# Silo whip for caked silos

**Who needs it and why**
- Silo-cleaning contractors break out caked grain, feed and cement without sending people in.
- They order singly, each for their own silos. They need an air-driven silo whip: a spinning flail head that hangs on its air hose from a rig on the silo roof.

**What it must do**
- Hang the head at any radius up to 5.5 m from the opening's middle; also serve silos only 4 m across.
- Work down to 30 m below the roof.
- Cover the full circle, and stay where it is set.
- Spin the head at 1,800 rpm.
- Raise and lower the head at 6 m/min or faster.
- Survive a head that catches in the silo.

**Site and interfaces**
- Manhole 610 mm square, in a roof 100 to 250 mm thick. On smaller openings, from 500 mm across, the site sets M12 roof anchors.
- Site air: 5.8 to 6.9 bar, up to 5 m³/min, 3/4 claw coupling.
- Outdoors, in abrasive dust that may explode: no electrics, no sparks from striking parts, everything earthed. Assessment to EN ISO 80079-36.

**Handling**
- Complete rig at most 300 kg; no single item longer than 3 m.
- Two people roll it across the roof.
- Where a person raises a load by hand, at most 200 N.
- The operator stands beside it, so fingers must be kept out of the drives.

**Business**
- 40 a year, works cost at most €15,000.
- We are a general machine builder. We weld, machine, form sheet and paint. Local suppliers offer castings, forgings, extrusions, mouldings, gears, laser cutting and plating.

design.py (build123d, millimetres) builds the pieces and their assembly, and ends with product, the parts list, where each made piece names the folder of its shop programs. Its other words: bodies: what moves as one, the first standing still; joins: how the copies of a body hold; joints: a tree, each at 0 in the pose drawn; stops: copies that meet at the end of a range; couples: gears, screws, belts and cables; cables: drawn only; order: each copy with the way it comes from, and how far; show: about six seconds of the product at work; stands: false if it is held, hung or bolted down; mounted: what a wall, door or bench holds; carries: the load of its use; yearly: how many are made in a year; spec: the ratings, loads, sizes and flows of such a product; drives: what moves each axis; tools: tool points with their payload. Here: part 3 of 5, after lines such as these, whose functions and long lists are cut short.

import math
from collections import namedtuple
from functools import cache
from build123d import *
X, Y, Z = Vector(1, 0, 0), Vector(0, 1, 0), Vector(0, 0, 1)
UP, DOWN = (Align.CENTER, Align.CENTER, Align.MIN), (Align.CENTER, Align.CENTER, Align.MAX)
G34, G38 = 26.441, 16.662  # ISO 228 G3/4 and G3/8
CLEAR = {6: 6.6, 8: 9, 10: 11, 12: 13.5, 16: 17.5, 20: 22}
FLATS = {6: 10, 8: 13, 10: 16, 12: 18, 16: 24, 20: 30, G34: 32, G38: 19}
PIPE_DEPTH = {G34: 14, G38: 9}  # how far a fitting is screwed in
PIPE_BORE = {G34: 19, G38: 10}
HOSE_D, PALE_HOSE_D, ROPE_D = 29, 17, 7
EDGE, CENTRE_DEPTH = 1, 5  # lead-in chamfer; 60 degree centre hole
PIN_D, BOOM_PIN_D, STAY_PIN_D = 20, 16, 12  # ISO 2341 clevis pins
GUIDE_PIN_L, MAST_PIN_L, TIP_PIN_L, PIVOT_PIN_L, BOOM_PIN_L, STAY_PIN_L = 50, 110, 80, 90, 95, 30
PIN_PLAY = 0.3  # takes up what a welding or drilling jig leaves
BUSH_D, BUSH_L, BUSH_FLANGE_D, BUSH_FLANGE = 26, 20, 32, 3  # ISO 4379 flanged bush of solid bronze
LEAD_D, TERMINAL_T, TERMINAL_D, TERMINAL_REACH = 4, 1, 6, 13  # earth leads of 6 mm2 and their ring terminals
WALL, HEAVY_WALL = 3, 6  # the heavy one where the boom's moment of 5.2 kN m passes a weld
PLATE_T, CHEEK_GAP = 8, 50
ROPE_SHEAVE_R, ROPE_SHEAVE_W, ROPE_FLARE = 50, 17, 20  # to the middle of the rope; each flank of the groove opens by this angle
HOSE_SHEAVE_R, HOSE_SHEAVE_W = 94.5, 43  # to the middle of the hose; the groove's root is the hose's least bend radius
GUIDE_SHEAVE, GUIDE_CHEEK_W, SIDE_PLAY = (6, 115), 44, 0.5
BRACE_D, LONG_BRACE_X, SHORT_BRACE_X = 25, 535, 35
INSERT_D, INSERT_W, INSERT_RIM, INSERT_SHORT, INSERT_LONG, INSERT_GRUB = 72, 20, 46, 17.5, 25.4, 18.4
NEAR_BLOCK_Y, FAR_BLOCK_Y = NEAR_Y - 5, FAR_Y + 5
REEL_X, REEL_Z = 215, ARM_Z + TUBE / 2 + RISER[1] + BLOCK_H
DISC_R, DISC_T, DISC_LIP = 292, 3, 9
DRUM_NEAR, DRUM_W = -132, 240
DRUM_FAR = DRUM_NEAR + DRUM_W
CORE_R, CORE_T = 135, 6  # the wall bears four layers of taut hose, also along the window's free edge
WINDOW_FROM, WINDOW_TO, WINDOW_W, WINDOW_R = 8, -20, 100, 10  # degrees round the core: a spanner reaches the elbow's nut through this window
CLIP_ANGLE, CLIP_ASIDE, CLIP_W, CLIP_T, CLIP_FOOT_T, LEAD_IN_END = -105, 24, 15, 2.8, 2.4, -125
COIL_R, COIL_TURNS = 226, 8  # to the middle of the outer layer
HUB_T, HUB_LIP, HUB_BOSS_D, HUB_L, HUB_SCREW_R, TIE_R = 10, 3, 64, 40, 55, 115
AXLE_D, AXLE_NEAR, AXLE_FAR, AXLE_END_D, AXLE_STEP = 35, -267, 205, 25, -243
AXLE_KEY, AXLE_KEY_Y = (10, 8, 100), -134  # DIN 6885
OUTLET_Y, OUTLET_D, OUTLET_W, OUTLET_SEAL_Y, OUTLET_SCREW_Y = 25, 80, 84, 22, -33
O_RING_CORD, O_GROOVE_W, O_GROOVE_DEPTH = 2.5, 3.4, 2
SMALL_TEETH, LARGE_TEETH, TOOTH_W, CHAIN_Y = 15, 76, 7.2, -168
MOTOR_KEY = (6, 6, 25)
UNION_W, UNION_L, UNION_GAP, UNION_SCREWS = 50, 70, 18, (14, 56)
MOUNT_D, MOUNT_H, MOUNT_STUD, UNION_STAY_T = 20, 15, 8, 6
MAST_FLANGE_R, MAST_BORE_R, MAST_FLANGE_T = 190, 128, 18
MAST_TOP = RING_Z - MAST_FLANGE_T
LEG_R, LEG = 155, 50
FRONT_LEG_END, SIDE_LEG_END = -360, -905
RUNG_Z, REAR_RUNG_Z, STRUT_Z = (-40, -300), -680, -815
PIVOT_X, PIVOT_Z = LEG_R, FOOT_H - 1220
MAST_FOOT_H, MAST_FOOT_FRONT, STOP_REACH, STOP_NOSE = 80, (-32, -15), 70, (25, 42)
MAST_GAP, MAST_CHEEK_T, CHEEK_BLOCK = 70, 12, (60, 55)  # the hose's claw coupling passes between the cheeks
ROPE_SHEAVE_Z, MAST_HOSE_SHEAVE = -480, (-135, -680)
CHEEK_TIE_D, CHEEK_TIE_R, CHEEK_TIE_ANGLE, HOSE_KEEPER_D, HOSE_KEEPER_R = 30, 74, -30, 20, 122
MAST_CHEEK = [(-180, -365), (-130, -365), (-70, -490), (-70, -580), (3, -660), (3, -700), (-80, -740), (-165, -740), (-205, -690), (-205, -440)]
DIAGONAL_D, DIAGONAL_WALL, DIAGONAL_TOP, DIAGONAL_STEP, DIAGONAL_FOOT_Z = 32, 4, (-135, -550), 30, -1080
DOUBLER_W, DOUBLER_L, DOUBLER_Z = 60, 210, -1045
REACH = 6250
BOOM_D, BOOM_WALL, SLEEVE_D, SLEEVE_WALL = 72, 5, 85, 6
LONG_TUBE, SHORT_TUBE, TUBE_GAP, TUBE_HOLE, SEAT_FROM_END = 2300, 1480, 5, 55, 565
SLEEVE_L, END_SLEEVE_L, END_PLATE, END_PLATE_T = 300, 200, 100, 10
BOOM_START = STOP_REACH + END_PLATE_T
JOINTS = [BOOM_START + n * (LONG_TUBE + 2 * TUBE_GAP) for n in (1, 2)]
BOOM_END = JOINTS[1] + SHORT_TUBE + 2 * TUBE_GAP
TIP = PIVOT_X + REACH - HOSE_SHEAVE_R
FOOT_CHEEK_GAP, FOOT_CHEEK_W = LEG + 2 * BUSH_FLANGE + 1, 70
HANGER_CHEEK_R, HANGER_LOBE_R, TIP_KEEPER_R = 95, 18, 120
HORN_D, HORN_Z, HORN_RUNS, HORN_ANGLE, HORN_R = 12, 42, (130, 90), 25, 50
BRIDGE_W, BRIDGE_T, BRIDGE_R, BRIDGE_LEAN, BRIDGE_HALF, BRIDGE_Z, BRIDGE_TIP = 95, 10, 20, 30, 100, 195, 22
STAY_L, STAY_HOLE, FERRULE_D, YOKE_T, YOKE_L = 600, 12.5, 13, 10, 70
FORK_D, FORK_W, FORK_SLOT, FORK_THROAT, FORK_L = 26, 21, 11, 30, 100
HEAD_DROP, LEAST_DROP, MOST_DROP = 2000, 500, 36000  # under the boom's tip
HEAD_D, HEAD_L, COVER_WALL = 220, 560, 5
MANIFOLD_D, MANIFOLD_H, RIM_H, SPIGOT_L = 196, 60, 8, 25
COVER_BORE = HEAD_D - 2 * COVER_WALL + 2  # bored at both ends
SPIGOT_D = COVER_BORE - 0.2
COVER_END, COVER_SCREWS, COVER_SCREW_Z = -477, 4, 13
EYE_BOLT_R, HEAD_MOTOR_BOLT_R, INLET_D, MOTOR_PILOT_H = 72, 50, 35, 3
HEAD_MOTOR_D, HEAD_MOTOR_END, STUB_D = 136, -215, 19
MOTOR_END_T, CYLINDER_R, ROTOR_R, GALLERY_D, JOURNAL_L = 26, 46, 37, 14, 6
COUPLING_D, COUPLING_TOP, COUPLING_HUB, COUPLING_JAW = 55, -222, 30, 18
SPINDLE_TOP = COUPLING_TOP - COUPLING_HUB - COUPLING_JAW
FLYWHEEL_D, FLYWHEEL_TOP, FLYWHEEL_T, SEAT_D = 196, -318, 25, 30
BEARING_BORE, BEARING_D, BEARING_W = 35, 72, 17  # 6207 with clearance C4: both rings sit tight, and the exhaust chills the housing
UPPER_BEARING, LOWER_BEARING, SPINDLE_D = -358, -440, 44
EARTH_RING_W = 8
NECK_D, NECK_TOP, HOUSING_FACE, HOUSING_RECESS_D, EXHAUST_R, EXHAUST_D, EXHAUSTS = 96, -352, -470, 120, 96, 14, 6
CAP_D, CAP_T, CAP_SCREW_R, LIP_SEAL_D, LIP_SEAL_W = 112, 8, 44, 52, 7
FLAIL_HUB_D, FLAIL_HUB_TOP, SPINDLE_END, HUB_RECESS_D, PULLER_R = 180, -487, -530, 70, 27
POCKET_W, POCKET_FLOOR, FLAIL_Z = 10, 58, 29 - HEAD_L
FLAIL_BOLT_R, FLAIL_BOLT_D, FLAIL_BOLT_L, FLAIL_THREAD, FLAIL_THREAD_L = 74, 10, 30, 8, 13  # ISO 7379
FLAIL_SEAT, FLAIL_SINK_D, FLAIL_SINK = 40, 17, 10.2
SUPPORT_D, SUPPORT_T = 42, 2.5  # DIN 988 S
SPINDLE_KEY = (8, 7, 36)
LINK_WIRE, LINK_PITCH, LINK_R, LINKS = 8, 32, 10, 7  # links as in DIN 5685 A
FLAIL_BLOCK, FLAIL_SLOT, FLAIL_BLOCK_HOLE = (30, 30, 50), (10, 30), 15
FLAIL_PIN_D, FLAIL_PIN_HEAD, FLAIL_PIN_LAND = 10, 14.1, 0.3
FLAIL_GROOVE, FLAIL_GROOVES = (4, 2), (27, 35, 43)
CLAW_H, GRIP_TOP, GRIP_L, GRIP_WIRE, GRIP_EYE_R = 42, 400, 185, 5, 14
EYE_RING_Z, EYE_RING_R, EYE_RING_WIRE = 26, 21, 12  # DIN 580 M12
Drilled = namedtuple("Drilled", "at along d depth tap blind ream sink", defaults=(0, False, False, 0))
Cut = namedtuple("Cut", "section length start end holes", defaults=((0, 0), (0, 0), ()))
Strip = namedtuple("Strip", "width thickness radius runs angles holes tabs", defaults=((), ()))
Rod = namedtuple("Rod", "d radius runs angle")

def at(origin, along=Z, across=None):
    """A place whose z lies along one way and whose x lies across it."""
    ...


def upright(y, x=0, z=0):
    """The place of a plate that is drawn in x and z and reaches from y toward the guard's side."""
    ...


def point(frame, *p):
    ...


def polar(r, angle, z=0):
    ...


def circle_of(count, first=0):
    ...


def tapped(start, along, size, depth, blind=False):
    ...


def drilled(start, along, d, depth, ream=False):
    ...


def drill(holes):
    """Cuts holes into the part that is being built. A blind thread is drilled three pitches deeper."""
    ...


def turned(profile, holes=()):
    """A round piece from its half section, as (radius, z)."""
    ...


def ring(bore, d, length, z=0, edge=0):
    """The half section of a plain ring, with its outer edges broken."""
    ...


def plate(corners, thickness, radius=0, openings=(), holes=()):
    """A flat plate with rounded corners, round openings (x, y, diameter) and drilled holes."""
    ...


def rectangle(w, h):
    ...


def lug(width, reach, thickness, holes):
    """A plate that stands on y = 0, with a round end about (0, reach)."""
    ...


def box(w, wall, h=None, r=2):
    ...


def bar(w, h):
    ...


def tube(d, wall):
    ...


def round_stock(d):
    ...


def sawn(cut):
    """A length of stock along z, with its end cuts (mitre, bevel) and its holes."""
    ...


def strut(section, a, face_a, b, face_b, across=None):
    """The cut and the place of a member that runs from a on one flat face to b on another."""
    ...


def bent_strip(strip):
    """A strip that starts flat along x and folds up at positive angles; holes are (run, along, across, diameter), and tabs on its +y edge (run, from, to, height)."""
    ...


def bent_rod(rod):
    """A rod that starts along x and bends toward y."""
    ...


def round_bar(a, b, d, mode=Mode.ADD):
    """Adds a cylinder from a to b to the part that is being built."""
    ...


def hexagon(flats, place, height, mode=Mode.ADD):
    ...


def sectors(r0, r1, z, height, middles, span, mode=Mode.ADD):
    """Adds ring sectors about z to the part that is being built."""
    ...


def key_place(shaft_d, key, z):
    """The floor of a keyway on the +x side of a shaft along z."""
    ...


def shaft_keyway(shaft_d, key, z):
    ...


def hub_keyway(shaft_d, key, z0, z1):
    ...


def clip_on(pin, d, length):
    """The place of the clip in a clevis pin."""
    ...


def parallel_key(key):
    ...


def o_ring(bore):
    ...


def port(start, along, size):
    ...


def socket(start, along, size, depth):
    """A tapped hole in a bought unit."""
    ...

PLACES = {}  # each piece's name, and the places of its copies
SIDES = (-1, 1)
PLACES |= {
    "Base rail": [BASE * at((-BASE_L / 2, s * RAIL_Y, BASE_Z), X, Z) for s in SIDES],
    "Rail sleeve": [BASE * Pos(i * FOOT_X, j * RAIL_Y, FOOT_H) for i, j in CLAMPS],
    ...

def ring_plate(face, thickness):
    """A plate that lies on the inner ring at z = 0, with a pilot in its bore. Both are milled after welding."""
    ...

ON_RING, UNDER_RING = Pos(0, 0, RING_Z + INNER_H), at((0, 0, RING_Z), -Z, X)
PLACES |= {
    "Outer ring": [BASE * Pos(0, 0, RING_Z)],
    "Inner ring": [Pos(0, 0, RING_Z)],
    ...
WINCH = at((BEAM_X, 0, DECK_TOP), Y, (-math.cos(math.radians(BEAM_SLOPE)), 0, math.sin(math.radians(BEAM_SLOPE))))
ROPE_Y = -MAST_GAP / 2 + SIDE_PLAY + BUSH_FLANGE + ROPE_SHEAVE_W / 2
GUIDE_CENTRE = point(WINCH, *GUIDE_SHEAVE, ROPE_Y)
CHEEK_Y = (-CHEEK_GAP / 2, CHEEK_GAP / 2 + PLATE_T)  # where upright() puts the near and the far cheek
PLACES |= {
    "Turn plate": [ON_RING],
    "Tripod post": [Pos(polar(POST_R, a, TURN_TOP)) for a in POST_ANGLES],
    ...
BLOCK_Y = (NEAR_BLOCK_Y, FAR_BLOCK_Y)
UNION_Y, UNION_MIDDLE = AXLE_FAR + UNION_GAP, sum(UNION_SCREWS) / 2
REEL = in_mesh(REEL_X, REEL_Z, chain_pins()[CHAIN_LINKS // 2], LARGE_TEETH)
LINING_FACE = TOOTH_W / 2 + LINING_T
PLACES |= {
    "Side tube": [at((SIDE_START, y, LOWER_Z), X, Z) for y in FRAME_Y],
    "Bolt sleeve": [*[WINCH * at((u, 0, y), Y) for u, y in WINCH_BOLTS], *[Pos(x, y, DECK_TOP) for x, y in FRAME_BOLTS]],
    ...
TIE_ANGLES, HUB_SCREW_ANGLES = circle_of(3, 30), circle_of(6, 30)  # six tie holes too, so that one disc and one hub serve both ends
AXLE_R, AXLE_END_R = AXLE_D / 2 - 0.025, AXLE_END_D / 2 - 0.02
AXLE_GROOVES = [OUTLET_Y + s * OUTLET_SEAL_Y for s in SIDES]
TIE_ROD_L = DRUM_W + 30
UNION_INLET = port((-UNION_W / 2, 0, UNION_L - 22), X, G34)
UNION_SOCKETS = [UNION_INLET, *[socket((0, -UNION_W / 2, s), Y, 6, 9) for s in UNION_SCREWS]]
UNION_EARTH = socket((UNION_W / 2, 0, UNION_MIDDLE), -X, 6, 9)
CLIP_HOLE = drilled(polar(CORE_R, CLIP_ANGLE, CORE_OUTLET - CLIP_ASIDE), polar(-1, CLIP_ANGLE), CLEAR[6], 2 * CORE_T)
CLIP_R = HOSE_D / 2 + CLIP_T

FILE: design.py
def make_hose_coil():
    pitch = DRUM_W / COIL_TURNS
    with BuildPart() as coil:
        with BuildSketch(Plane.XZ):
            with BuildLine():
                Polyline((COIL_R + 4, 0), (CORE_R, 0), (CORE_R, DRUM_W), (COIL_R + 4, DRUM_W))
                for k in range(COIL_TURNS):
                    ThreePointArc((COIL_R + 4, k * pitch), (COIL_R + HOSE_D / 2, (k + 0.5) * pitch), (COIL_R + 4, (k + 1) * pitch))
            make_face()
        revolve(axis=Axis.Z)
        sectors(CORE_R - 1, CORE_R + 2 * CLIP_R + 2, OUTLET_Y - DRUM_NEAR - CLIP_ASIDE - CLIP_W, CLIP_ASIDE + CLIP_W + CLIP_R + 2,
                [(WINDOW_TO + LEAD_IN_END) / 2], WINDOW_TO - LEAD_IN_END, Mode.SUBTRACT)
    return coil.part


def make_union_body():
    with BuildPart() as body:
        Box(UNION_W, UNION_W, UNION_L, align=UP)
        chamfer(body.edges().filter_by(Axis.Z), 4)
        round_bar((0, 0, 0), (0, 0, 30), 28.06, Mode.SUBTRACT)
        round_bar((0, 0, 0), (0, 0, UNION_L - 10), PIPE_BORE[G34], Mode.SUBTRACT)
        drill([*UNION_SOCKETS, UNION_EARTH, drilled(UNION_INLET.at, X, PIPE_BORE[G34] - 1, UNION_W / 2)])
    return body.part


def make_union_rotor():
    with BuildPart() as rotor:
        Cylinder(G34 / 2, PIPE_DEPTH[G34], align=DOWN)
        hexagon(FLATS[G34], Location(), UNION_GAP - 2)
        Cylinder(14, UNION_GAP + 29.9, align=UP)
        Hole(PIPE_BORE[G34] / 2)
    return rotor.part


MOUNT_SOCKETS = [socket(Z * MOUNT_H, -Z, 6, 7)]


def make_union_mount():
    """Rubber between two steel discs: it lets the union follow the axle's run-out."""
    return turned([(0, MOUNT_H), (MOUNT_D / 2, MOUNT_H), (MOUNT_D / 2, 0), (3, 0), (3, -MOUNT_STUD), (0, -MOUNT_STUD)], MOUNT_SOCKETS)


def make_tie_rod():
    return turned(ring(0, 8, TIE_ROD_L, -TIE_ROD_L, 0.6))


DRUM_ENDS = [REEL * at((0, 0, DRUM_NEAR), Z, X), REEL * at((0, 0, DRUM_FAR), -Z, X)]  # z points into the drum
BLOCK_RINGS = [REEL * at((0, 0, y), Z * s, X) for s, y in zip(SIDES, BLOCK_Y)]
UNION = at((REEL_X, UNION_Y, REEL_Z), Y, Z)
DRUM_ELBOW = REEL * at((OUTLET_D / 2, 0, OUTLET_Y), X, -Y)
UNION_TAIL = UNION * at(UNION_INLET.at, -X)
HOSE_CLIP = DRUM_ENDS[0] * at(CLIP_HOLE.at + Z * HUB_LIP, -CLIP_HOLE.along, Z)
UNION_TERMINALS = [UNION * at(UNION_EARTH.at, X, Z), UNION * at((0, -UNION_W / 2 - MOUNT_H - UNION_STAY_T, UNION_MIDDLE), -Y, X)]
PLACES |= {
    "Reel axle": [REEL],
    "Axle key": [REEL * key_place(AXLE_D, AXLE_KEY, AXLE_KEY_Y)],
    "Axle O-ring": [REEL * Pos(0, 0, z) for z in AXLE_GROOVES],
    "Outlet collar": [REEL * Pos(0, 0, OUTLET_Y)],
    "Collar screw": [REEL * at((-AXLE_R - 20, 0, OUTLET_Y + OUTLET_SCREW_Y), -X)],
    "Hose elbow": [DRUM_ELBOW],
    "Reel core": [DRUM_ENDS[0] * Pos(0, 0, HUB_LIP)],
    "Reel hub": DRUM_ENDS,
    "Reel disc": [p * at((0, 0, -DISC_T), -Z, X) for p in DRUM_ENDS],
    "Hub screw": [p * at(polar(HUB_SCREW_R, a, -DISC_T), -Z) for p in DRUM_ENDS for a in HUB_SCREW_ANGLES],
    "Tie rod": [REEL * Pos(polar(TIE_R, a, (DRUM_NEAR + DRUM_FAR + TIE_ROD_L) / 2)) for a in TIE_ANGLES],
    "Tie nut": [REEL * at(polar(TIE_R, a, y + s * DISC_T), Z * s) for s, y in zip(SIDES, (DRUM_NEAR, DRUM_FAR)) for a in TIE_ANGLES],
    "Hose coil": [DRUM_ENDS[0]],
    "Hose clip": [HOSE_CLIP],
    "Clip screw": [HOSE_CLIP * Pos(0, 0, CLIP_FOOT_T)],
    "Clip nut": [HOSE_CLIP * at((0, 0, -CORE_T - 0.1), -Z)],
    **{name: [REEL * Pos(0, 0, CHAIN_Y)] for name in ("Large sprocket", "Torque limiter")},
    "Friction lining": [REEL * at((0, 0, CHAIN_Y), Z * s) for s in SIDES],
    "Limiter nut": [REEL * Pos(0, 0, CHAIN_Y + LINING_FACE)],
    "Near spacer": [REEL * Pos(0, 0, NEAR_BLOCK_Y + INSERT_SHORT)],
    "Far spacer": [REEL * Pos(0, 0, DRUM_FAR + DISC_T)],
    "Pillow block ring": BLOCK_RINGS,
    "Block grub screw": [p * at((AXLE_R + 6, 0, INSERT_GRUB), X) for p in BLOCK_RINGS],
    "Union rotor": [REEL * Pos(0, 0, AXLE_FAR)],
    "Union body": [UNION],
    "Union mount": [UNION * at(h.at, -Y) for h in UNION_SOCKETS[1:]],
    "Union screw": [UNION * at(h.at - Y * (MOUNT_H + UNION_STAY_T), -Y) for h in UNION_SOCKETS[1:]],
    "Small terminal": UNION_TERMINALS,
    "Terminal screw": [p * Pos(0, 0, TERMINAL_T) for p in UNION_TERMINALS],
}


# ---------------------------------------------------------------- Mast

REAR_LEG = Cut(box(LEG, HEAVY_WALL), MAST_TOP - PIVOT_Z - MAST_FOOT_H)
FRONT_LEG = Cut(box(LEG, HEAVY_WALL), MAST_TOP - FRONT_LEG_END)
SIDE_LEG = Cut(box(LEG, HEAVY_WALL), MAST_TOP - SIDE_LEG_END)
BRACE, DIAGONAL = tube(BRACE_D, WALL), tube(DIAGONAL_D, DIAGONAL_WALL)
MAST_RUNG, RUNG_PLACE = strut(BRACE, (LEG / 2, LEG_R, 0), X, (LEG_R, LEG / 2, 0), Y)
MAST_STRUT = Cut(DIAGONAL, 2 * LEG_R - LEG)
CHEEK_OUT, MAST_OUT = CHEEK_GAP / 2 + PLATE_T, MAST_GAP / 2 + MAST_CHEEK_T
MAST_ROPE_SHEAVE = (GUIDE_CENTRE.X, ROPE_SHEAVE_Z)
HOSE_Y = MAST_GAP / 2 - SIDE_PLAY / 2 - BUSH_FLANGE - HOSE_SHEAVE_W / 2
CHEEK_TIE_AT = tuple(Vector(MAST_ROPE_SHEAVE) + polar(CHEEK_TIE_R, CHEEK_TIE_ANGLE))[:2]
HOSE_KEEPER_AT = (MAST_HOSE_SHEAVE[0] + HOSE_KEEPER_R, MAST_HOSE_SHEAVE[1])
CHEEK_BLOCK_CUT = Cut(bar(CHEEK_BLOCK[0], MAST_GAP), CHEEK_BLOCK[1])
CHEEK_TIE = Cut(round_stock(CHEEK_TIE_D), MAST_GAP)
HOSE_KEEPER = Cut(round_stock(HOSE_KEEPER_D), MAST_GAP, holes=[tapped(Z * z, along, 8, 22, blind=True) for z, along in ((0, Z), (MAST_GAP, -Z))])
SHEAVE_SPACER = Cut(tube(30, 4.5), HOSE_SHEAVE_W + 2 * BUSH_FLANGE)
# The diagonals tie the boom's thrust back to the rope sheave; the strut holds the side legs apart against them
UPPER_DIAGONALS = [strut(DIAGONAL, (DIAGONAL_TOP[0], s * MAST_OUT, DIAGONAL_TOP[1]), Y, (-LEG / 2, s * LEG_R, STRUT_Z + DIAGONAL_STEP), X) for s in SIDES]
LOWER_DIAGONALS = [strut(DIAGONAL, (LEG / 2, s * LEG_R, STRUT_Z - DIAGONAL_STEP), X, (LEG_R, s * CHEEK_OUT, DIAGONAL_FOOT_Z), Y) for s in SIDES]
MAST_CHEEK_HOLES = [drilled((*c, MAST_CHEEK_T), -Z, d, MAST_CHEEK_T) for c, d in ((MAST_ROPE_SHEAVE, PIN_D + PIN_PLAY), (MAST_HOSE_SHEAVE, PIN_D + PIN_PLAY), (HOSE_KEEPER_AT, CLEAR[8]))]
MAST_FOOT = [(MAST_FOOT_FRONT[0], MAST_FOOT_H), MAST_FOOT_FRONT, (STOP_NOSE[0], -STOP_REACH), (STOP_NOSE[1], -STOP_REACH), (STOP_NOSE[1], MAST_FOOT_H)]


def make_mast_flange():
    with BuildSketch() as face:
        Circle(MAST_FLANGE_R)
        Circle(MAST_BORE_R, mode=Mode.SUBTRACT)
    return ring_plate(face.sketch, MAST_FLANGE_T)


def make_rear_leg():
    return sawn(REAR_LEG)


def make_front_leg():
    return sawn(FRONT_LEG)


def make_side_leg():
    return sawn(SIDE_LEG)


def make_mast_rung():
    return sawn(MAST_RUNG)


def make_near_upper_diagonal():
    return sawn(UPPER_DIAGONALS[0][0])


def make_far_upper_diagonal():
    return sawn(UPPER_DIAGONALS[1][0])


def make_near_lower_diagonal():
    return sawn(LOWER_DIAGONALS[0][0])


def make_far_lower_diagonal():
    return sawn(LOWER_DIAGONALS[1][0])


def make_mast_strut():
    return sawn(MAST_STRUT)


def make_mast_doubler():
    return plate(rectangle(DOUBLER_W, DOUBLER_L), PLATE_T, 10)


def make_mast_cheek():
    return plate(MAST_CHEEK, MAST_CHEEK_T, 12, holes=MAST_CHEEK_HOLES)


def make_cheek_block():
    return sawn(CHEEK_BLOCK_CUT)


def make_cheek_tie():
    """It holds the cheeks together against the diagonals, and keeps the rope on its sheave."""
    return sawn(CHEEK_TIE)


def make_hose_keeper():
    """It is unscrewed, and the sheave's pin drawn, to pass the hose with its coupling."""
    return sawn(HOSE_KEEPER)


def make_sheave_spacer():
    return sawn(SHEAVE_SPACER)


def make_mast_foot():
    """Its nose stops the hanging boom."""
    with BuildPart() as foot:
        add(plate(MAST_FOOT, LEG, 0, [(0, 0, BUSH_D)]))
        chamfer(foot.edges().filter_by(GeomType.CIRCLE), 0.5)
    return foot.part


RUNG_TURNS = [Rot(0, 0, 0), Rot(180, 0, 0), Rot(0, 180, 0), Rot(0, 0, 180)]  # rear far, rear near, front far, front near
PLACES |= {
    "Mast flange": [UNDER_RING],
    "Rear leg": [at((LEG_R, 0, MAST_TOP), -Z)],
    "Front leg": [at((-LEG_R, 0, MAST_TOP), -Z)],
    "Side leg": [at((0, s * LEG_R, MAST_TOP), -Z) for s in SIDES],
    "Mast rung": [*[Pos(0, 0, z) * turn * RUNG_PLACE for z in RUNG_Z for turn in RUNG_TURNS], *[Pos(0, 0, REAR_RUNG_Z) * turn * RUNG_PLACE for turn in RUNG_TURNS[:2]]],
    "Cheek block": [at((-LEG_R, 0, FRONT_LEG_END), -Z)],
    "Mast cheek": [upright(y) for y in (-MAST_GAP / 2, MAST_OUT)],
    "Cheek tie": [upright(MAST_GAP / 2, *CHEEK_TIE_AT)],
    "Hose keeper": [upright(MAST_GAP / 2, *HOSE_KEEPER_AT)],
    "Keeper screw": [at((HOSE_KEEPER_AT[0], s * MAST_OUT, HOSE_KEEPER_AT[1]), Y * s) for s in SIDES],
    "Sheave spacer": [upright(HOSE_Y + SHEAVE_SPACER.length / 2, *MAST_ROPE_SHEAVE)],
    "Near upper diagonal": [UPPER_DIAGONALS[0][1]],
    "Far upper diagonal": [UPPER_DIAGONALS[1][1]],
    "Near lower diagonal": [LOWER_DIAGONALS[0][1]],
    "Far lower diagonal": [LOWER_DIAGONALS[1][1]],
    "Mast doubler": [upright(y, LEG_R, DOUBLER_Z) for y in CHEEK_Y],
    "Mast strut": [at((0, -MAST_STRUT.length / 2, STRUT_Z), Y)],
    "Mast foot": [upright(LEG / 2, PIVOT_X, PIVOT_Z)],
}


# ---------------------------------------------------------------- Boom: z runs out along it, x points up

BOOM = at((PIVOT_X, 0, PIVOT_Z), -X, Z)


def pin_holes(d, *places):
    return [drilled((0, -d / 2, z), Y, BOOM_PIN_D + PIN_PLAY, d) for z in places]


PIN_FROM_JOINT = TUBE_GAP + TUBE_HOLE
# One, two or three tubes make a boom of 1.8 to 6.4 m. On a single tube the bridge is pinned over the two inner holes.
TUBE_HOLES = (TUBE_HOLE, *[SEAT_FROM_END + s * PIN_FROM_JOINT for s in SIDES])
LONG_BOOM_TUBE, SHORT_BOOM_TUBE = (Cut(tube(BOOM_D, BOOM_WALL), length, holes=pin_holes(BOOM_D, TUBE_HOLE, *[length - s for s in TUBE_HOLES])) for length in (LONG_TUBE, SHORT_TUBE))
BOOM_SLEEVE = Cut(tube(SLEEVE_D, SLEEVE_WALL), SLEEVE_L, holes=pin_holes(SLEEVE_D, *[SLEEVE_L / 2 + s * PIN_FROM_JOINT for s in SIDES]))
END_SLEEVE = Cut(tube(SLEEVE_D, SLEEVE_WALL), END_SLEEVE_L, holes=pin_holes(SLEEVE_D, PIN_FROM_JOINT))
HANGER_REACH = TIP - BOOM_END - END_PLATE_T
FOOT_CHEEK_HOLES = [drilled((0, STOP_REACH, END_PLATE_T), -Z, PIN_D + PIN_PLAY, END_PLATE_T)]
HANGER_CHEEK_HOLES = [drilled((x, HANGER_REACH, PLATE_T), -Z, d + PIN_PLAY, PLATE_T) for x, d in ((0, PIN_D), (TIP_KEEPER_R, BOOM_PIN_D))]
HORN = Rod(HORN_D, HORN_R, HORN_RUNS, HORN_ANGLE)
LEAN = polar(1, BRIDGE_LEAN)  # a wing stands on the sleeve's radius, and is bent upright for its stay
WING_RUN = (BRIDGE_HALF - BRIDGE_T / 2 * LEAN.X - (BRIDGE_R + BRIDGE_T) * (1 - LEAN.X)) / LEAN.Y
WING_HOLE = BRIDGE_Z - WING_RUN * LEAN.X - (BRIDGE_R + BRIDGE_T / 2) * LEAN.Y
EAR_OFFSET = BRIDGE_W / 2 - BRIDGE_TIP  # a hole at each edge, so that one wing serves both sides
BRIDGE_WING = Strip(BRIDGE_W, BRIDGE_T, BRIDGE_R, (WING_RUN - SLEEVE_D / 2, WING_HOLE + BRIDGE_TIP), (BRIDGE_LEAN,), [(1, WING_HOLE, s * EAR_OFFSET, STAY_HOLE) for s in SIDES])
STAY_Y = BRIDGE_HALF - BRIDGE_T / 2
YOKE_PINS = [(0, -STAY_Y), (0, STAY_Y), (YOKE_L, 0)]
YOKE_HOLES = [drilled((x, y, YOKE_T), -Z, STAY_HOLE, YOKE_T) for x, y in YOKE_PINS]
EAR = point(BOOM, BRIDGE_Z, 0, JOINTS[1] - EAR_OFFSET)

ROPE_WAY = (Vector(MAST_ROPE_SHEAVE[0], 0, MAST_ROPE_SHEAVE[1] - ROPE_SHEAVE_R) - EAR).normalized()
STAYS = at(EAR, ROPE_WAY.cross(Y), ROPE_WAY)
YOKE = STAYS * Pos(STAY_L, 0, 0)


def make_long_boom_tube():
    return sawn(LONG_BOOM_TUBE)


def make_short_boom_tube():
    return sawn(SHORT_BOOM_TUBE)


def make_boom_sleeve():
    return sawn(BOOM_SLEEVE)


def make_end_sleeve():
    return sawn(END_SLEEVE)


def make_end_plate():
    return plate(rectangle(END_PLATE, END_PLATE), END_PLATE_T, 12, [(0, 0, 12)])


def make_foot_cheek():
    return lug(FOOT_CHEEK_W, STOP_REACH, END_PLATE_T, FOOT_CHEEK_HOLES)


def make_hanger_cheek():
    """It covers the sheave's rim, and its lobe carries the pin that keeps the hose in. With that pin drawn, the hose lifts out."""
    with BuildPart() as cheek:
        with BuildSketch():
            Rectangle(END_PLATE, HANGER_REACH, align=(Align.CENTER, Align.MIN))
            with Locations((0, HANGER_REACH)):
                Circle(HANGER_CHEEK_R)
            with Locations((TIP_KEEPER_R / 2, HANGER_REACH)):
                SlotCenterToCenter(TIP_KEEPER_R, 2 * HANGER_LOBE_R)
        extrude(amount=PLATE_T)
        drill(HANGER_CHEEK_HOLES)
    return cheek.part


def make_hose_horn():
    return bent_rod(HORN)


def make_bridge_wing():
    return bent_strip(BRIDGE_WING)


def make_yoke():
    corners = [(-22, -STAY_Y - 22), (16, -STAY_Y - 22), (YOKE_L + 22, -20), (YOKE_L + 22, 20), (16, STAY_Y + 22), (-22, STAY_Y + 22)]
    return plate(corners, YOKE_T, 12, holes=YOKE_HOLES)


def swaged_fork(place):
    """Adds a fork about z, with its shank along x."""
    with Locations(place):
        Cylinder(FORK_D / 2, FORK_W)
        Box(FORK_THROAT + 8, FORK_D - 6, FORK_W, align=(Align.MIN, Align.CENTER, Align.CENTER))
    round_bar(point(place, FORK_THROAT, 0, 0), point(place, FORK_L, 0, 0), FERRULE_D)
    with Locations(place):
        Box(2 * FORK_THROAT, 2 * FORK_D, FORK_SLOT, mode=Mode.SUBTRACT)
        Cylinder(STAY_PIN_D / 2 + 0.1, FORK_W, mode=Mode.SUBTRACT)


def make_stay():
    with BuildPart() as stay:
        round_bar((FORK_L - 1, 0, 0), (STAY_L - FORK_L + 1, 0, 0), ROPE_D - 1)
        swaged_fork(at((0, 0, 0), Y, X))
        swaged_fork(at((STAY_L, 0, 0), Z, -X))
    return stay.part


def make_rope_fork():
    with BuildPart() as fork:
        swaged_fork(Location())
    return fork.part


# Each sheave has its z toward the head of its pin. The third rope sheave turns beside the mast's hose sheave, and takes the rope when the boom hangs low
ROPE_SHEAVES = [WINCH * at((*GUIDE_SHEAVE, ROPE_Y), -Z, -Y), *[upright(ROPE_Y, *c) for c in (MAST_ROPE_SHEAVE, MAST_HOSE_SHEAVE)]]
HOSE_SHEAVES = [upright(HOSE_Y, *MAST_HOSE_SHEAVE), upright(0, PIVOT_X - TIP, PIVOT_Z) * Rot(0, 0, 180)]
PIVOT = upright(0, PIVOT_X, PIVOT_Z)
FOOT_CHEEK_OUT = FOOT_CHEEK_GAP / 2 + END_PLATE_T
BOOM_PINS = [BOOM * at((0, -SLEEVE_D / 2, z), -Y, X) for z in (BOOM_START + PIN_FROM_JOINT, *[j + s * PIN_FROM_JOINT for j in JOINTS for s in SIDES], BOOM_END - PIN_FROM_JOINT)]
KEEPER_PIN = upright(-CHEEK_OUT, PIVOT_X - TIP, PIVOT_Z + TIP_KEEPER_R)
STAY_PINS = [*[STAYS * at((0, s * (STAY_Y - FORK_W / 2), 0), Y * -s) for s in SIDES], *[YOKE * Pos(x, y, FORK_W / 2) for x, y in YOKE_PINS]]
LARGE_PINS = {"Guide pin": (GUIDE_PIN_L, [ROPE_SHEAVES[0] * Pos(0, 0, ROPE_Y + MAST_GAP / 2 + PLATE_T)]),
              "Mast pin": (MAST_PIN_L, [upright(-MAST_OUT, *c) for c in (MAST_ROPE_SHEAVE, MAST_HOSE_SHEAVE)]),
              "Tip pin": (TIP_PIN_L, [HOSE_SHEAVES[1] * Pos(0, 0, CHEEK_OUT)]), "Pivot pin": (PIVOT_PIN_L, [PIVOT * Pos(0, 0, FOOT_CHEEK_OUT)])}
PLACES |= {
    "End plate": [BOOM * Pos(0, 0, z) for z in (STOP_REACH, BOOM_END)],
    "End sleeve": [BOOM * Pos(0, 0, BOOM_START), BOOM * at((0, 0, BOOM_END), -Z)],
    "Foot cheek": [BOOM * at((0, y, STOP_REACH), Y, X) for y in (-FOOT_CHEEK_OUT, FOOT_CHEEK_GAP / 2)],
    "Long boom tube": [BOOM * Pos(0, 0, z + TUBE_GAP) for z in (BOOM_START, JOINTS[0])],
    "Short boom tube": [BOOM * Pos(0, 0, JOINTS[1] + TUBE_GAP)],
    "Boom sleeve": [BOOM * Pos(0, 0, j - SLEEVE_L / 2) for j in JOINTS],
    "Hanger cheek": [BOOM * at((0, y, BOOM_END + END_PLATE_T), -Y, X) for y in CHEEK_Y],
    "Hose horn": [BOOM * at((HORN_Z, s * (CHEEK_OUT + HORN_D / 2), BOOM_END + END_PLATE_T + 12), X * -s, Z) for s in SIDES],
    "Bridge wing": [BOOM * Rot(0, 0, s * BRIDGE_LEAN) * at((SLEEVE_D / 2, s * BRIDGE_T / 2, JOINTS[1]), Y * -s, X) for s in SIDES],
    "Stay": [STAYS * Pos(0, s * STAY_Y, 0) for s in SIDES],
    "Yoke": [YOKE * Pos(0, 0, -YOKE_T / 2)],
    "Rope fork": [YOKE * Pos(YOKE_L, 0, 0)],
    "Stay pin": STAY_PINS,
    "Stay clip": [clip_on(p, STAY_PIN_D, STAY_PIN_L) for p in STAY_PINS],
    "Rope sheave": ROPE_SHEAVES,
    "Hose sheave": HOSE_SHEAVES,
    "Bush": [*[p * Pos(0, 0, ROPE_SHEAVE_W / 2) for p in ROPE_SHEAVES], *[p * at((0, 0, s * HOSE_SHEAVE_W / 2), Z * s) for p in HOSE_SHEAVES for s in SIDES],
             *[PIVOT * at((0, 0, s * LEG / 2), Z * s) for s in SIDES]],
    **{name: places for name, (_, places) in LARGE_PINS.items()},
    "Large clip": [clip_on(p, PIN_D, length) for length, places in LARGE_PINS.values() for p in places],
    "Boom pin": BOOM_PINS,
    "Keeper pin": [KEEPER_PIN],
    "Small clip": [*[clip_on(p, BOOM_PIN_D, BOOM_PIN_L) for p in BOOM_PINS], clip_on(KEEPER_PIN, BOOM_PIN_D, TIP_PIN_L)],
}


# ---------------------------------------------------------------- Whip head

HEAD = Pos(-REACH, 0, PIVOT_Z - HEAD_DROP)
HEAD_R, SPIGOT_R, HOUSING_TOP = HEAD_D / 2, SPIGOT_D / 2, COVER_END + SPIGOT_L
COVER_ANGLES, COVER_ROWS = circle_of(COVER_SCREWS, 45), (-MANIFOLD_H - COVER_SCREW_Z, COVER_END + COVER_SCREW_Z)
SKIRT_R, MOTOR_PILOT_R, PILOT_Z = SPIGOT_R - 17, HEAD_MOTOR_D / 2 + 0.05, -MANIFOLD_H - MOTOR_PILOT_H
MANIFOLD_PROFILE = [(PIPE_BORE[G34] / 2, 0), (MANIFOLD_D / 2 - 3, 0), (MANIFOLD_D / 2, -3), (MANIFOLD_D / 2, RIM_H - MANIFOLD_H), (HEAD_R - EDGE, RIM_H - MANIFOLD_H),
                    (HEAD_R, RIM_H - MANIFOLD_H - EDGE), (HEAD_R, -MANIFOLD_H), (SPIGOT_R, -MANIFOLD_H), (SPIGOT_R, EDGE - MANIFOLD_H - SPIGOT_L),
                    (SPIGOT_R - EDGE, -MANIFOLD_H - SPIGOT_L), (SKIRT_R, -MANIFOLD_H - SPIGOT_L), (SKIRT_R, PILOT_Z), (MOTOR_PILOT_R + 0.5, PILOT_Z),
                    (MOTOR_PILOT_R, PILOT_Z + 0.5), (MOTOR_PILOT_R, -MANIFOLD_H), (INLET_D / 2, -MANIFOLD_H), (INLET_D / 2, O_GROOVE_DEPTH - MANIFOLD_H),
                    (PIPE_BORE[G34] / 2, O_GROOVE_DEPTH - MANIFOLD_H)]
MANIFOLD_HOLES = [tapped((0, 0, 0), -Z, G34, PIPE_DEPTH[G34] + 4, blind=True), *[tapped((s * EYE_BOLT_R, 0, 0), -Z, 12, 24, blind=True) for s in SIDES],
                  *[drilled(polar(HEAD_MOTOR_BOLT_R, a), -Z, CLEAR[8], MANIFOLD_H) for a in COVER_ANGLES],
                  *[tapped(polar(SPIGOT_R, a, COVER_ROWS[0]), polar(-1, a), 8, SPIGOT_R - SKIRT_R + 1) for a in COVER_ANGLES]]
COVER_L = -MANIFOLD_H - COVER_END
COVER_MOUTH = [(HEAD_R - COVER_WALL, SPIGOT_L + 2), (COVER_BORE / 2, SPIGOT_L + 1), (COVER_BORE / 2, EDGE), (COVER_BORE / 2 + EDGE, 0), (HEAD_R, 0)]
COVER_PROFILE = COVER_MOUTH + [(r, COVER_L - z) for r, z in COVER_MOUTH[::-1]]
COVER_HOLES = [drilled(polar(HEAD_R, a, z - COVER_END), polar(-1, a), CLEAR[8], COVER_WALL) for a in COVER_ANGLES for z in COVER_ROWS]
HOUSING_BORE_R, BEARING_FLOOR, HOUSING_END = BEARING_D / 2 - 0.01, LOWER_BEARING - BEARING_W, COVER_END - RIM_H
HOUSING_PROFILE = [(BEARING_D / 2 - 5, NECK_TOP), (NECK_D / 2 - EDGE, NECK_TOP), (NECK_D / 2, NECK_TOP - EDGE), (NECK_D / 2, HOUSING_TOP), (SPIGOT_R - EDGE, HOUSING_TOP),
                   (SPIGOT_R, HOUSING_TOP - EDGE), (SPIGOT_R, COVER_END), (HEAD_R, COVER_END), (HEAD_R, HOUSING_END + EDGE), (HEAD_R - EDGE, HOUSING_END),
                   (HOUSING_RECESS_D / 2, HOUSING_END), (HOUSING_RECESS_D / 2, HOUSING_FACE), (HOUSING_BORE_R + EDGE, HOUSING_FACE), (HOUSING_BORE_R, HOUSING_FACE + EDGE),
                   (HOUSING_BORE_R, UPPER_BEARING + 0.2), (BEARING_D / 2 - 5, UPPER_BEARING + 0.2)]
HOUSING_HOLES = [*[drilled(polar(EXHAUST_R, a, HOUSING_END), Z, EXHAUST_D, HOUSING_TOP - HOUSING_END) for a in circle_of(EXHAUSTS)],
                 *[tapped(polar(CAP_SCREW_R, a, HOUSING_FACE), Z, 6, 14, blind=True) for a in circle_of(4)],
                 *[tapped(polar(SPIGOT_R, a, COVER_ROWS[1]), polar(-1, a), 8, 16, blind=True) for a in COVER_ANGLES]]
LIP_SEAL_Z = BEARING_FLOOR - 4 - LIP_SEAL_W
CAP_PROFILE = [(BEARING_D / 2 - 5, BEARING_FLOOR), (BEARING_D / 2 - 0.6, BEARING_FLOOR), (BEARING_D / 2 - 0.1, BEARING_FLOOR - 0.5), (BEARING_D / 2 - 0.1, HOUSING_FACE),
               (CAP_D / 2, HOUSING_FACE), (CAP_D / 2, HOUSING_FACE - CAP_T), (BEARING_BORE / 2 + 1, HOUSING_FACE - CAP_T), (BEARING_BORE / 2 + 1, LIP_SEAL_Z),
               (LIP_SEAL_D / 2, LIP_SEAL_Z), (LIP_SEAL_D / 2, BEARING_FLOOR - 3.5), (LIP_SEAL_D / 2 + 0.5, BEARING_FLOOR - 3), (BEARING_D / 2 - 5, BEARING_FLOOR - 3)]
CAP_HOLES = [drilled(polar(CAP_SCREW_R, a, HOUSING_FACE - CAP_T), Z, CLEAR[6], CAP_T) for a in circle_of(4)]
NUT_THREAD, THREAD_TOP, THREAD_END, JOURNAL_R, SEAT_R = 25, SPINDLE_TOP - COUPLING_HUB, FLYWHEEL_TOP + 2, BEARING_BORE / 2 + 0.01, SEAT_D / 2 - 0.01
SHOULDER_Z = FLAIL_HUB_TOP + SUPPORT_T
SPINDLE_RELIEF = (NUT_THREAD / 2 - 1.25, FLYWHEEL_TOP - 1, THREAD_END)  # radius, from, to
SPINDLE_PROFILE = [(0, SPINDLE_TOP - CENTRE_DEPTH), (CENTRE_DEPTH * math.tan(math.pi / 6), SPINDLE_TOP), (STUB_D / 2 - EDGE, SPINDLE_TOP),
                   (STUB_D / 2, SPINDLE_TOP - EDGE), (STUB_D / 2, THREAD_TOP), (NUT_THREAD / 2 - EDGE, THREAD_TOP),
                   (NUT_THREAD / 2, THREAD_TOP - EDGE), (NUT_THREAD / 2, FLYWHEEL_TOP - 1), (SEAT_R - EDGE, FLYWHEEL_TOP - 1), (SEAT_R, FLYWHEEL_TOP - 1 - EDGE),
                   (SEAT_R, UPPER_BEARING - 1), (JOURNAL_R - EDGE, UPPER_BEARING - 1), (JOURNAL_R, UPPER_BEARING - 1 - EDGE), (JOURNAL_R, UPPER_BEARING - BEARING_W),
                   (SPINDLE_D / 2, UPPER_BEARING - BEARING_W), (SPINDLE_D / 2, LOWER_BEARING), (JOURNAL_R, LOWER_BEARING), (JOURNAL_R, SHOULDER_Z + 0.5),
                   (JOURNAL_R - 0.5, SHOULDER_Z), (SEAT_R, SHOULDER_Z), (SEAT_R, SPINDLE_END + EDGE), (SEAT_R - EDGE, SPINDLE_END), (0, SPINDLE_END)]
SPINDLE_THREAD = tapped(Z * SPINDLE_END, Z, 12, 27, blind=True)
SPINDLE_KEYS = [(STUB_D, MOTOR_KEY, SPINDLE_TOP - COUPLING_HUB / 2), (SEAT_D, SPINDLE_KEY, FLYWHEEL_TOP - 21), (SEAT_D, SPINDLE_KEY, SPINDLE_END + 21)]
FLYWHEEL_PROFILE = [(SEAT_D / 2, FLYWHEEL_TOP - 0.5), (SEAT_D / 2 + 0.5, FLYWHEEL_TOP), *ring(0, FLYWHEEL_D, FLYWHEEL_T, FLYWHEEL_TOP - FLYWHEEL_T, 2)[1:-1],
                    (SPINDLE_D / 2 + 1, FLYWHEEL_TOP - FLYWHEEL_T), (SPINDLE_D / 2 + 1, UPPER_BEARING), (SEAT_D / 2 + 0.5, UPPER_BEARING), (SEAT_D / 2, UPPER_BEARING + 0.5)]
HUB_FLOOR = SPINDLE_END - 1
FLAIL_HUB_PROFILE = [(SEAT_D / 2, FLAIL_HUB_TOP - 0.5), (SEAT_D / 2 + 0.5, FLAIL_HUB_TOP), (FLAIL_HUB_D / 2 - 2, FLAIL_HUB_TOP), (FLAIL_HUB_D / 2, FLAIL_HUB_TOP - 2),
                     (FLAIL_HUB_D / 2, 6 - HEAD_L), (FLAIL_HUB_D / 2 - 6, -HEAD_L), (HUB_RECESS_D / 2, -HEAD_L), (HUB_RECESS_D / 2, HUB_FLOOR), (SEAT_D / 2, HUB_FLOOR)]
FLAIL_SINKS = [drilled((s * FLAIL_BOLT_R, 0, -HEAD_L), Z, FLAIL_SINK_D, FLAIL_SINK) for s in (1, -1)]
FLAIL_SEATS = [h._replace(d=FLAIL_BOLT_D + 0.1, depth=FLAIL_SEAT) for h in FLAIL_SINKS]
FLAIL_HUB_HOLES = [tapped((s * FLAIL_BOLT_R, 0, FLAIL_HUB_TOP), -Z, FLAIL_THREAD, FLAIL_HUB_TOP + HEAD_L - FLAIL_SEAT) for s in SIDES]
PULLER_HOLES = [tapped((0, s * PULLER_R, HUB_FLOOR), Z, 8, FLAIL_HUB_TOP - HUB_FLOOR) for s in SIDES]  # to draw the hub off its key
HUB_WASHER_T, LOCK_WASHER_T, LOCK_NUT_H = 6, 2, 9
HEAD_MOTOR_SOCKETS = [socket(polar(HEAD_MOTOR_BOLT_R, a, -MANIFOLD_H), -Z, 8, 18) for a in COVER_ANGLES]
ROTOR_TOP, ROTOR_END, ECCENTRIC = -MANIFOLD_H - MOTOR_END_T, HEAD_MOTOR_END + MOTOR_END_T, CYLINDER_R - ROTOR_R - 0.1
MOTOR_EXHAUST_Z = [(ROTOR_TOP + ROTOR_END) / 2 + k * 23 for k in (-1, 0, 1)]
COUPLING_SOCKETS = [socket((-COUPLING_D / 2, 0, -COUPLING_HUB / 2), X, 6, (COUPLING_D - STUB_D) / 2 + 1)]
LINK_STRAIGHT = LINK_PITCH + LINK_WIRE - 2 * LINK_R
FLAIL_EYE = FLAIL_BOLT_R - 5.1 + LINK_PITCH + LINK_WIRE / 2  # the wire of the first link, which the chain swings on
FLAIL_PIN_Z = -LINKS * (LINK_PITCH + 0.2) + LINK_WIRE / 2 + 5.3  # from that wire to the block's pin
FLAIL_BLOCK_HOLES = [Drilled(Vector(0, s * FLAIL_BLOCK[1] / 2, -FLAIL_BLOCK_HOLE), Y * -s, FLAIL_PIN_D + 0.1, FLAIL_BLOCK[1] / 2, sink=FLAIL_PIN_HEAD + 2 * FLAIL_PIN_LAND) for s in SIDES]
FLAIL_PIN_END = [(FLAIL_PIN_D / 2, (FLAIL_BLOCK[1] - FLAIL_PIN_HEAD + FLAIL_PIN_D) / 2 - FLAIL_PIN_LAND), (FLAIL_PIN_HEAD / 2, FLAIL_BLOCK[1] / 2 - FLAIL_PIN_LAND),
                 (FLAIL_PIN_HEAD / 2, FLAIL_BLOCK[1] / 2), (0, FLAIL_BLOCK[1] / 2)]


def make_manifold():
    return turned(MANIFOLD_PROFILE, MANIFOLD_HOLES)


def make_head_cover():
    return turned(COVER_PROFILE, COVER_HOLES)


def make_bearing_housing():
    return turned(HOUSING_PROFILE, HOUSING_HOLES)


def make_seal_cap():
    return turned(CAP_PROFILE, CAP_HOLES)


def make_spindle():
    with BuildPart() as spindle:
        add(turned(SPINDLE_PROFILE, [SPINDLE_THREAD]))
        r, start, end = SPINDLE_RELIEF
        add(turned(ring(2 * r, SEAT_D, end - start, start)), mode=Mode.SUBTRACT)
        for d, key, z in SPINDLE_KEYS:
            shaft_keyway(d, key, z)
    return spindle.part


def make_flywheel():
    with BuildPart() as wheel:
        add(turned(FLYWHEEL_PROFILE))
        hub_keyway(SEAT_D, SPINDLE_KEY, UPPER_BEARING, FLYWHEEL_TOP)
    return wheel.part


def make_flail_hub():
    """Each flail pulls 6 kN at 1800 rpm on a sunk shoulder screw that is borne above and below its pocket."""
    with BuildPart() as hub:
        add(turned(FLAIL_HUB_PROFILE, FLAIL_HUB_HOLES + FLAIL_SEATS + FLAIL_SINKS + PULLER_HOLES))
        with Locations((0, 0, FLAIL_Z)):
            with PolarLocations(POCKET_FLOOR, 2):
                Box(FLAIL_HUB_D, FLAIL_HUB_D, POCKET_W, align=(Align.MIN, Align.CENTER, Align.CENTER), mode=Mode.SUBTRACT)
        hub_keyway(SEAT_D, SPINDLE_KEY, HUB_FLOOR, FLAIL_HUB_TOP)
    return hub.part


def make_flail_bolt():
    """The end of its shoulder lies on z = 0."""
    r, thread, head = FLAIL_BOLT_D / 2, FLAIL_THREAD / 2, FLAIL_BOLT_L + 7
    with BuildPart() as screw:
        add(turned([(0, head), (7.5, head), (8, head - 0.5), (8, FLAIL_BOLT_L), (r, FLAIL_BOLT_L), (r, 0), (3, 0), (3, -2), (thread, -2.8), (thread, 0.6 - FLAIL_THREAD_L),
                    (thread - 0.6, -FLAIL_THREAD_L), (0, -FLAIL_THREAD_L)]))
        hexagon(5, Pos(0, 0, head - 4), 4, Mode.SUBTRACT)
    return screw.part


def make_support_ring():
    """It spreads the hub bolt's preload from the spindle's narrow shoulder over the aluminium hub."""
    return turned(ring(SEAT_D, SUPPORT_D, SUPPORT_T))


def make_hub_washer():
    return turned(ring(CLEAR[12], 50, HUB_WASHER_T))


def make_spindle_key():
    return parallel_key(SPINDLE_KEY)


def make_lock_washer():
    return turned(ring(NUT_THREAD + 0.2, 42, LOCK_WASHER_T))


def make_lock_nut():
    with BuildPart() as nut:
        add(turned(ring(NUT_THREAD, 38, LOCK_NUT_H, edge=0.8)))
        with PolarLocations(19, 4):
            Box(4, 5, 2 * LOCK_NUT_H, mode=Mode.SUBTRACT)
    return nut.part


def make_bearing_outer():
    return turned(ring(52.1, BEARING_D, BEARING_W, edge=1))


def make_earthing_ring():
    """Its fibres brush the spindle between the two sealed bearings, out of the dust."""
    return turned(ring(SPINDLE_D + 0.1, BEARING_D, EARTH_RING_W, edge=0.6))


def make_bearing_inner():
    r = BEARING_BORE / 2
    return turned([(r, BEARING_W), (23.5, BEARING_W), (23.5, BEARING_W - 1), (26, BEARING_W - 1), (26, 1), (23.5, 1), (23.5, 0), (r, 0)])


def make_lip_seal():
    r = LIP_SEAL_D / 2 + 0.1
    return turned([(JOURNAL_R - 0.2, 4), (JOURNAL_R + 1.5, 6), (JOURNAL_R + 2.5, 2), (r - 2, 2), (r - 2, LIP_SEAL_W), (r, LIP_SEAL_W), (r, 0), (JOURNAL_R + 1.5, 0)])


def make_head_motor():
    """End plates and eccentric cylinder. The air passes from the rear inlet through a gallery to the crescent, a quarter turn from its narrowest point, and leaves at its widest."""
    r, top, gallery = HEAD_MOTOR_D / 2, -MANIFOLD_H, polar(CYLINDER_R - 3, -90, -MANIFOLD_H - PIPE_DEPTH[G34] + 4)
    with BuildPart() as motor:
        add(turned([(0, top), (r, top), (r, ROTOR_TOP), (r - 8, ROTOR_TOP), (r - 8, ROTOR_END), (r, ROTOR_END), (r, HEAD_MOTOR_END), (0, HEAD_MOTOR_END)], HEAD_MOTOR_SOCKETS))
        round_bar((ECCENTRIC, 0, ROTOR_TOP), (ECCENTRIC, 0, ROTOR_END), 2 * CYLINDER_R, Mode.SUBTRACT)
        round_bar(Z * (ROTOR_TOP + JOURNAL_L), Z * HEAD_MOTOR_END, STUB_D + 0.06, Mode.SUBTRACT)
        drill([port(Z * top, -Z, G34), drilled(Z * gallery.Z, -Y, GALLERY_D - 1, CYLINDER_R - 3), drilled(gallery + Z * (GALLERY_D / 2), -Z, GALLERY_D, MOTOR_END_T),
               *[drilled((r, 0, z), -X, GALLERY_D, r - ROTOR_R) for z in MOTOR_EXHAUST_Z]])
    return motor.part


def make_head_rotor():
    """It runs 0.04 clear of each end plate."""
    with BuildPart() as rotor:
        round_bar(Z * (ROTOR_TOP + JOURNAL_L - 0.5), Z * (COUPLING_TOP - COUPLING_HUB), STUB_D)
        round_bar(Z * (ROTOR_TOP - 0.04), Z * (ROTOR_END + 0.04), 2 * ROTOR_R)
        shaft_keyway(STUB_D, MOTOR_KEY, COUPLING_TOP - COUPLING_HUB / 2)
    return rotor.part


def make_inlet_o_ring():
    return o_ring(INLET_D - 2 * O_RING_CORD)


def make_coupling_hub():
    with BuildPart() as hub:
        add(turned(ring(STUB_D, COUPLING_D, COUPLING_HUB, -COUPLING_HUB), COUPLING_SOCKETS))
        sectors(14, COUPLING_D / 2, 0, COUPLING_JAW - 2, circle_of(3, 30), 40)
        hub_keyway(STUB_D, MOTOR_KEY, -COUPLING_HUB, 0)
    return hub.part


def make_coupling_spider():
    with BuildPart() as spider:
        add(turned(ring(12, 28, COUPLING_JAW - 4, 2)))
        sectors(13, COUPLING_D / 2 - 0.5, 2, COUPLING_JAW - 4, circle_of(6), 20)
    return spider.part


def make_eye_bolt():
    with BuildPart() as eye:
        Cylinder(6, 20.5, align=DOWN)
        Cone(15, 11, 10, align=UP)
        with Locations(at((0, 0, EYE_RING_Z), X)):
            Torus(EYE_RING_R, EYE_RING_WIRE / 2)
    return eye.part


def claws(z, first):
    """One half's flange, and its two claws that hook behind the flange of the other half."""
    flange, hook, middles = *((z - 8, z + 8) if first == 0 else (z, z - 12)), circle_of(2, first)
    round_bar((0, 0, flange), (0, 0, flange + 8), 54)
    sectors(25, 33, flange, 8, middles, 50)
    sectors(27, 33, z - 8, 16, middles, 50)
    sectors(22, 33, hook, 4, middles, 50)


def make_claw_nipple():
    with BuildPart() as claw:
        Cylinder(G34 / 2, PIPE_DEPTH[G34], align=DOWN)
        hexagon(FLATS[G34], Location(), 12)
        Cylinder(15, CLAW_H, align=UP)
        claws(CLAW_H, 0)
        Hole(PIPE_BORE[G34] / 2)
    return claw.part


def make_claw_tail():
    with BuildPart() as claw:
        round_bar((0, 0, CLAW_H), (0, 0, CLAW_H + 30), 28)
        round_bar((0, 0, CLAW_H + 24), (0, 0, 2 * CLAW_H + 24), HOSE_D + 5)
        claws(CLAW_H, 90)
        round_bar((0, 0, CLAW_H), (0, 0, 2 * CLAW_H + 24), PIPE_BORE[G34], Mode.SUBTRACT)
    return claw.part


def make_hose_grip():
    """A woven wire sleeve whose two legs hang in the eye bolts, and take the head's weight off the coupling."""
    r, foot = HOSE_D / 2, GRIP_TOP - GRIP_L
    eye = EYE_RING_Z + EYE_RING_R - (EYE_RING_WIRE + GRIP_WIRE) / 2 - 0.05 + GRIP_EYE_R
    with BuildPart() as grip:
        add(turned([(r, GRIP_TOP), (r + 2, GRIP_TOP), (r + 5, foot + 35), (r + 11, foot + 15), (r + 11, foot), (r, foot)]))
        for s in SIDES:
            round_bar((s * (r + 5), 0, foot + 8), (s * EYE_BOLT_R, 0, eye + GRIP_EYE_R + 10), GRIP_WIRE)
            round_bar((s * EYE_BOLT_R, 0, eye + GRIP_EYE_R - 4), (s * EYE_BOLT_R, 0, eye + GRIP_EYE_R + 18), 2 * GRIP_WIRE)  # ferrule
            with Locations(at((s * EYE_BOLT_R, 0, eye), Y)):
                Torus(GRIP_EYE_R, GRIP_WIRE / 2)
    return grip.part


def chain_link(place):
    """Adds a link that lies flat in xy and runs along x from the middle of its first end's wire."""
    with BuildSketch(Plane(place), mode=Mode.PRIVATE) as middle:
        with Locations(((LINK_PITCH + LINK_WIRE) / 2, 0)):
            SlotCenterToCenter(LINK_STRAIGHT, 2 * LINK_R)
    path = middle.sketch.faces()[0].outer_wire()
    with BuildSketch(Plane(path @ 0, z_dir=path % 0), mode=Mode.PRIVATE) as wire:
        Circle(LINK_WIRE / 2)
    sweep(wire.sketch, path)


def make_flail_link():
    with BuildPart() as link:
        chain_link(Location())
    return link.part


def make_flail_chain():
    with BuildPart() as chain:
        for k in range(LINKS):
            chain_link(at((0, 0, LINK_WIRE + 0.1 - k * (LINK_PITCH + 0.2)), X if k % 2 else Y, -Z))
    return chain.part


def make_flail_block():
    with BuildPart() as block:
        Box(*FLAIL_BLOCK, align=DOWN)
        Box(FLAIL_BLOCK[0], *FLAIL_SLOT, align=DOWN, mode=Mode.SUBTRACT)
        with Locations(*[(0, s * FLAIL_BLOCK[1] / 2, -z) for s in SIDES for z in FLAIL_GROOVES]):
            Box(FLAIL_BLOCK[0], 2 * FLAIL_GROOVE[1], FLAIL_GROOVE[0], mode=Mode.SUBTRACT)
        drill(FLAIL_BLOCK_HOLES)
    return block.part


def make_flail_pin():
    """Brass like the block, and riveted flush on both sides, so that no steel strikes. It is drilled out to change a flail."""
    return turned(FLAIL_PIN_END + [(r, -z) for r, z in FLAIL_PIN_END[::-1]])


FLAILS = [HEAD * Rot(0, 0, a) * Pos(FLAIL_EYE, 0, FLAIL_Z) for a in (0, 180)]
ROOF_Z = FLAIL_BLOCK[2] - FLAIL_BLOCK_HOLE - FLAIL_PIN_Z - FLAIL_Z + HEAD_DROP - PIVOT_Z
COUPLING_HUBS = [HEAD * Pos(0, 0, SPINDLE_TOP), HEAD * at((0, 0, COUPLING_TOP - COUPLING_HUB), -Z, X)]
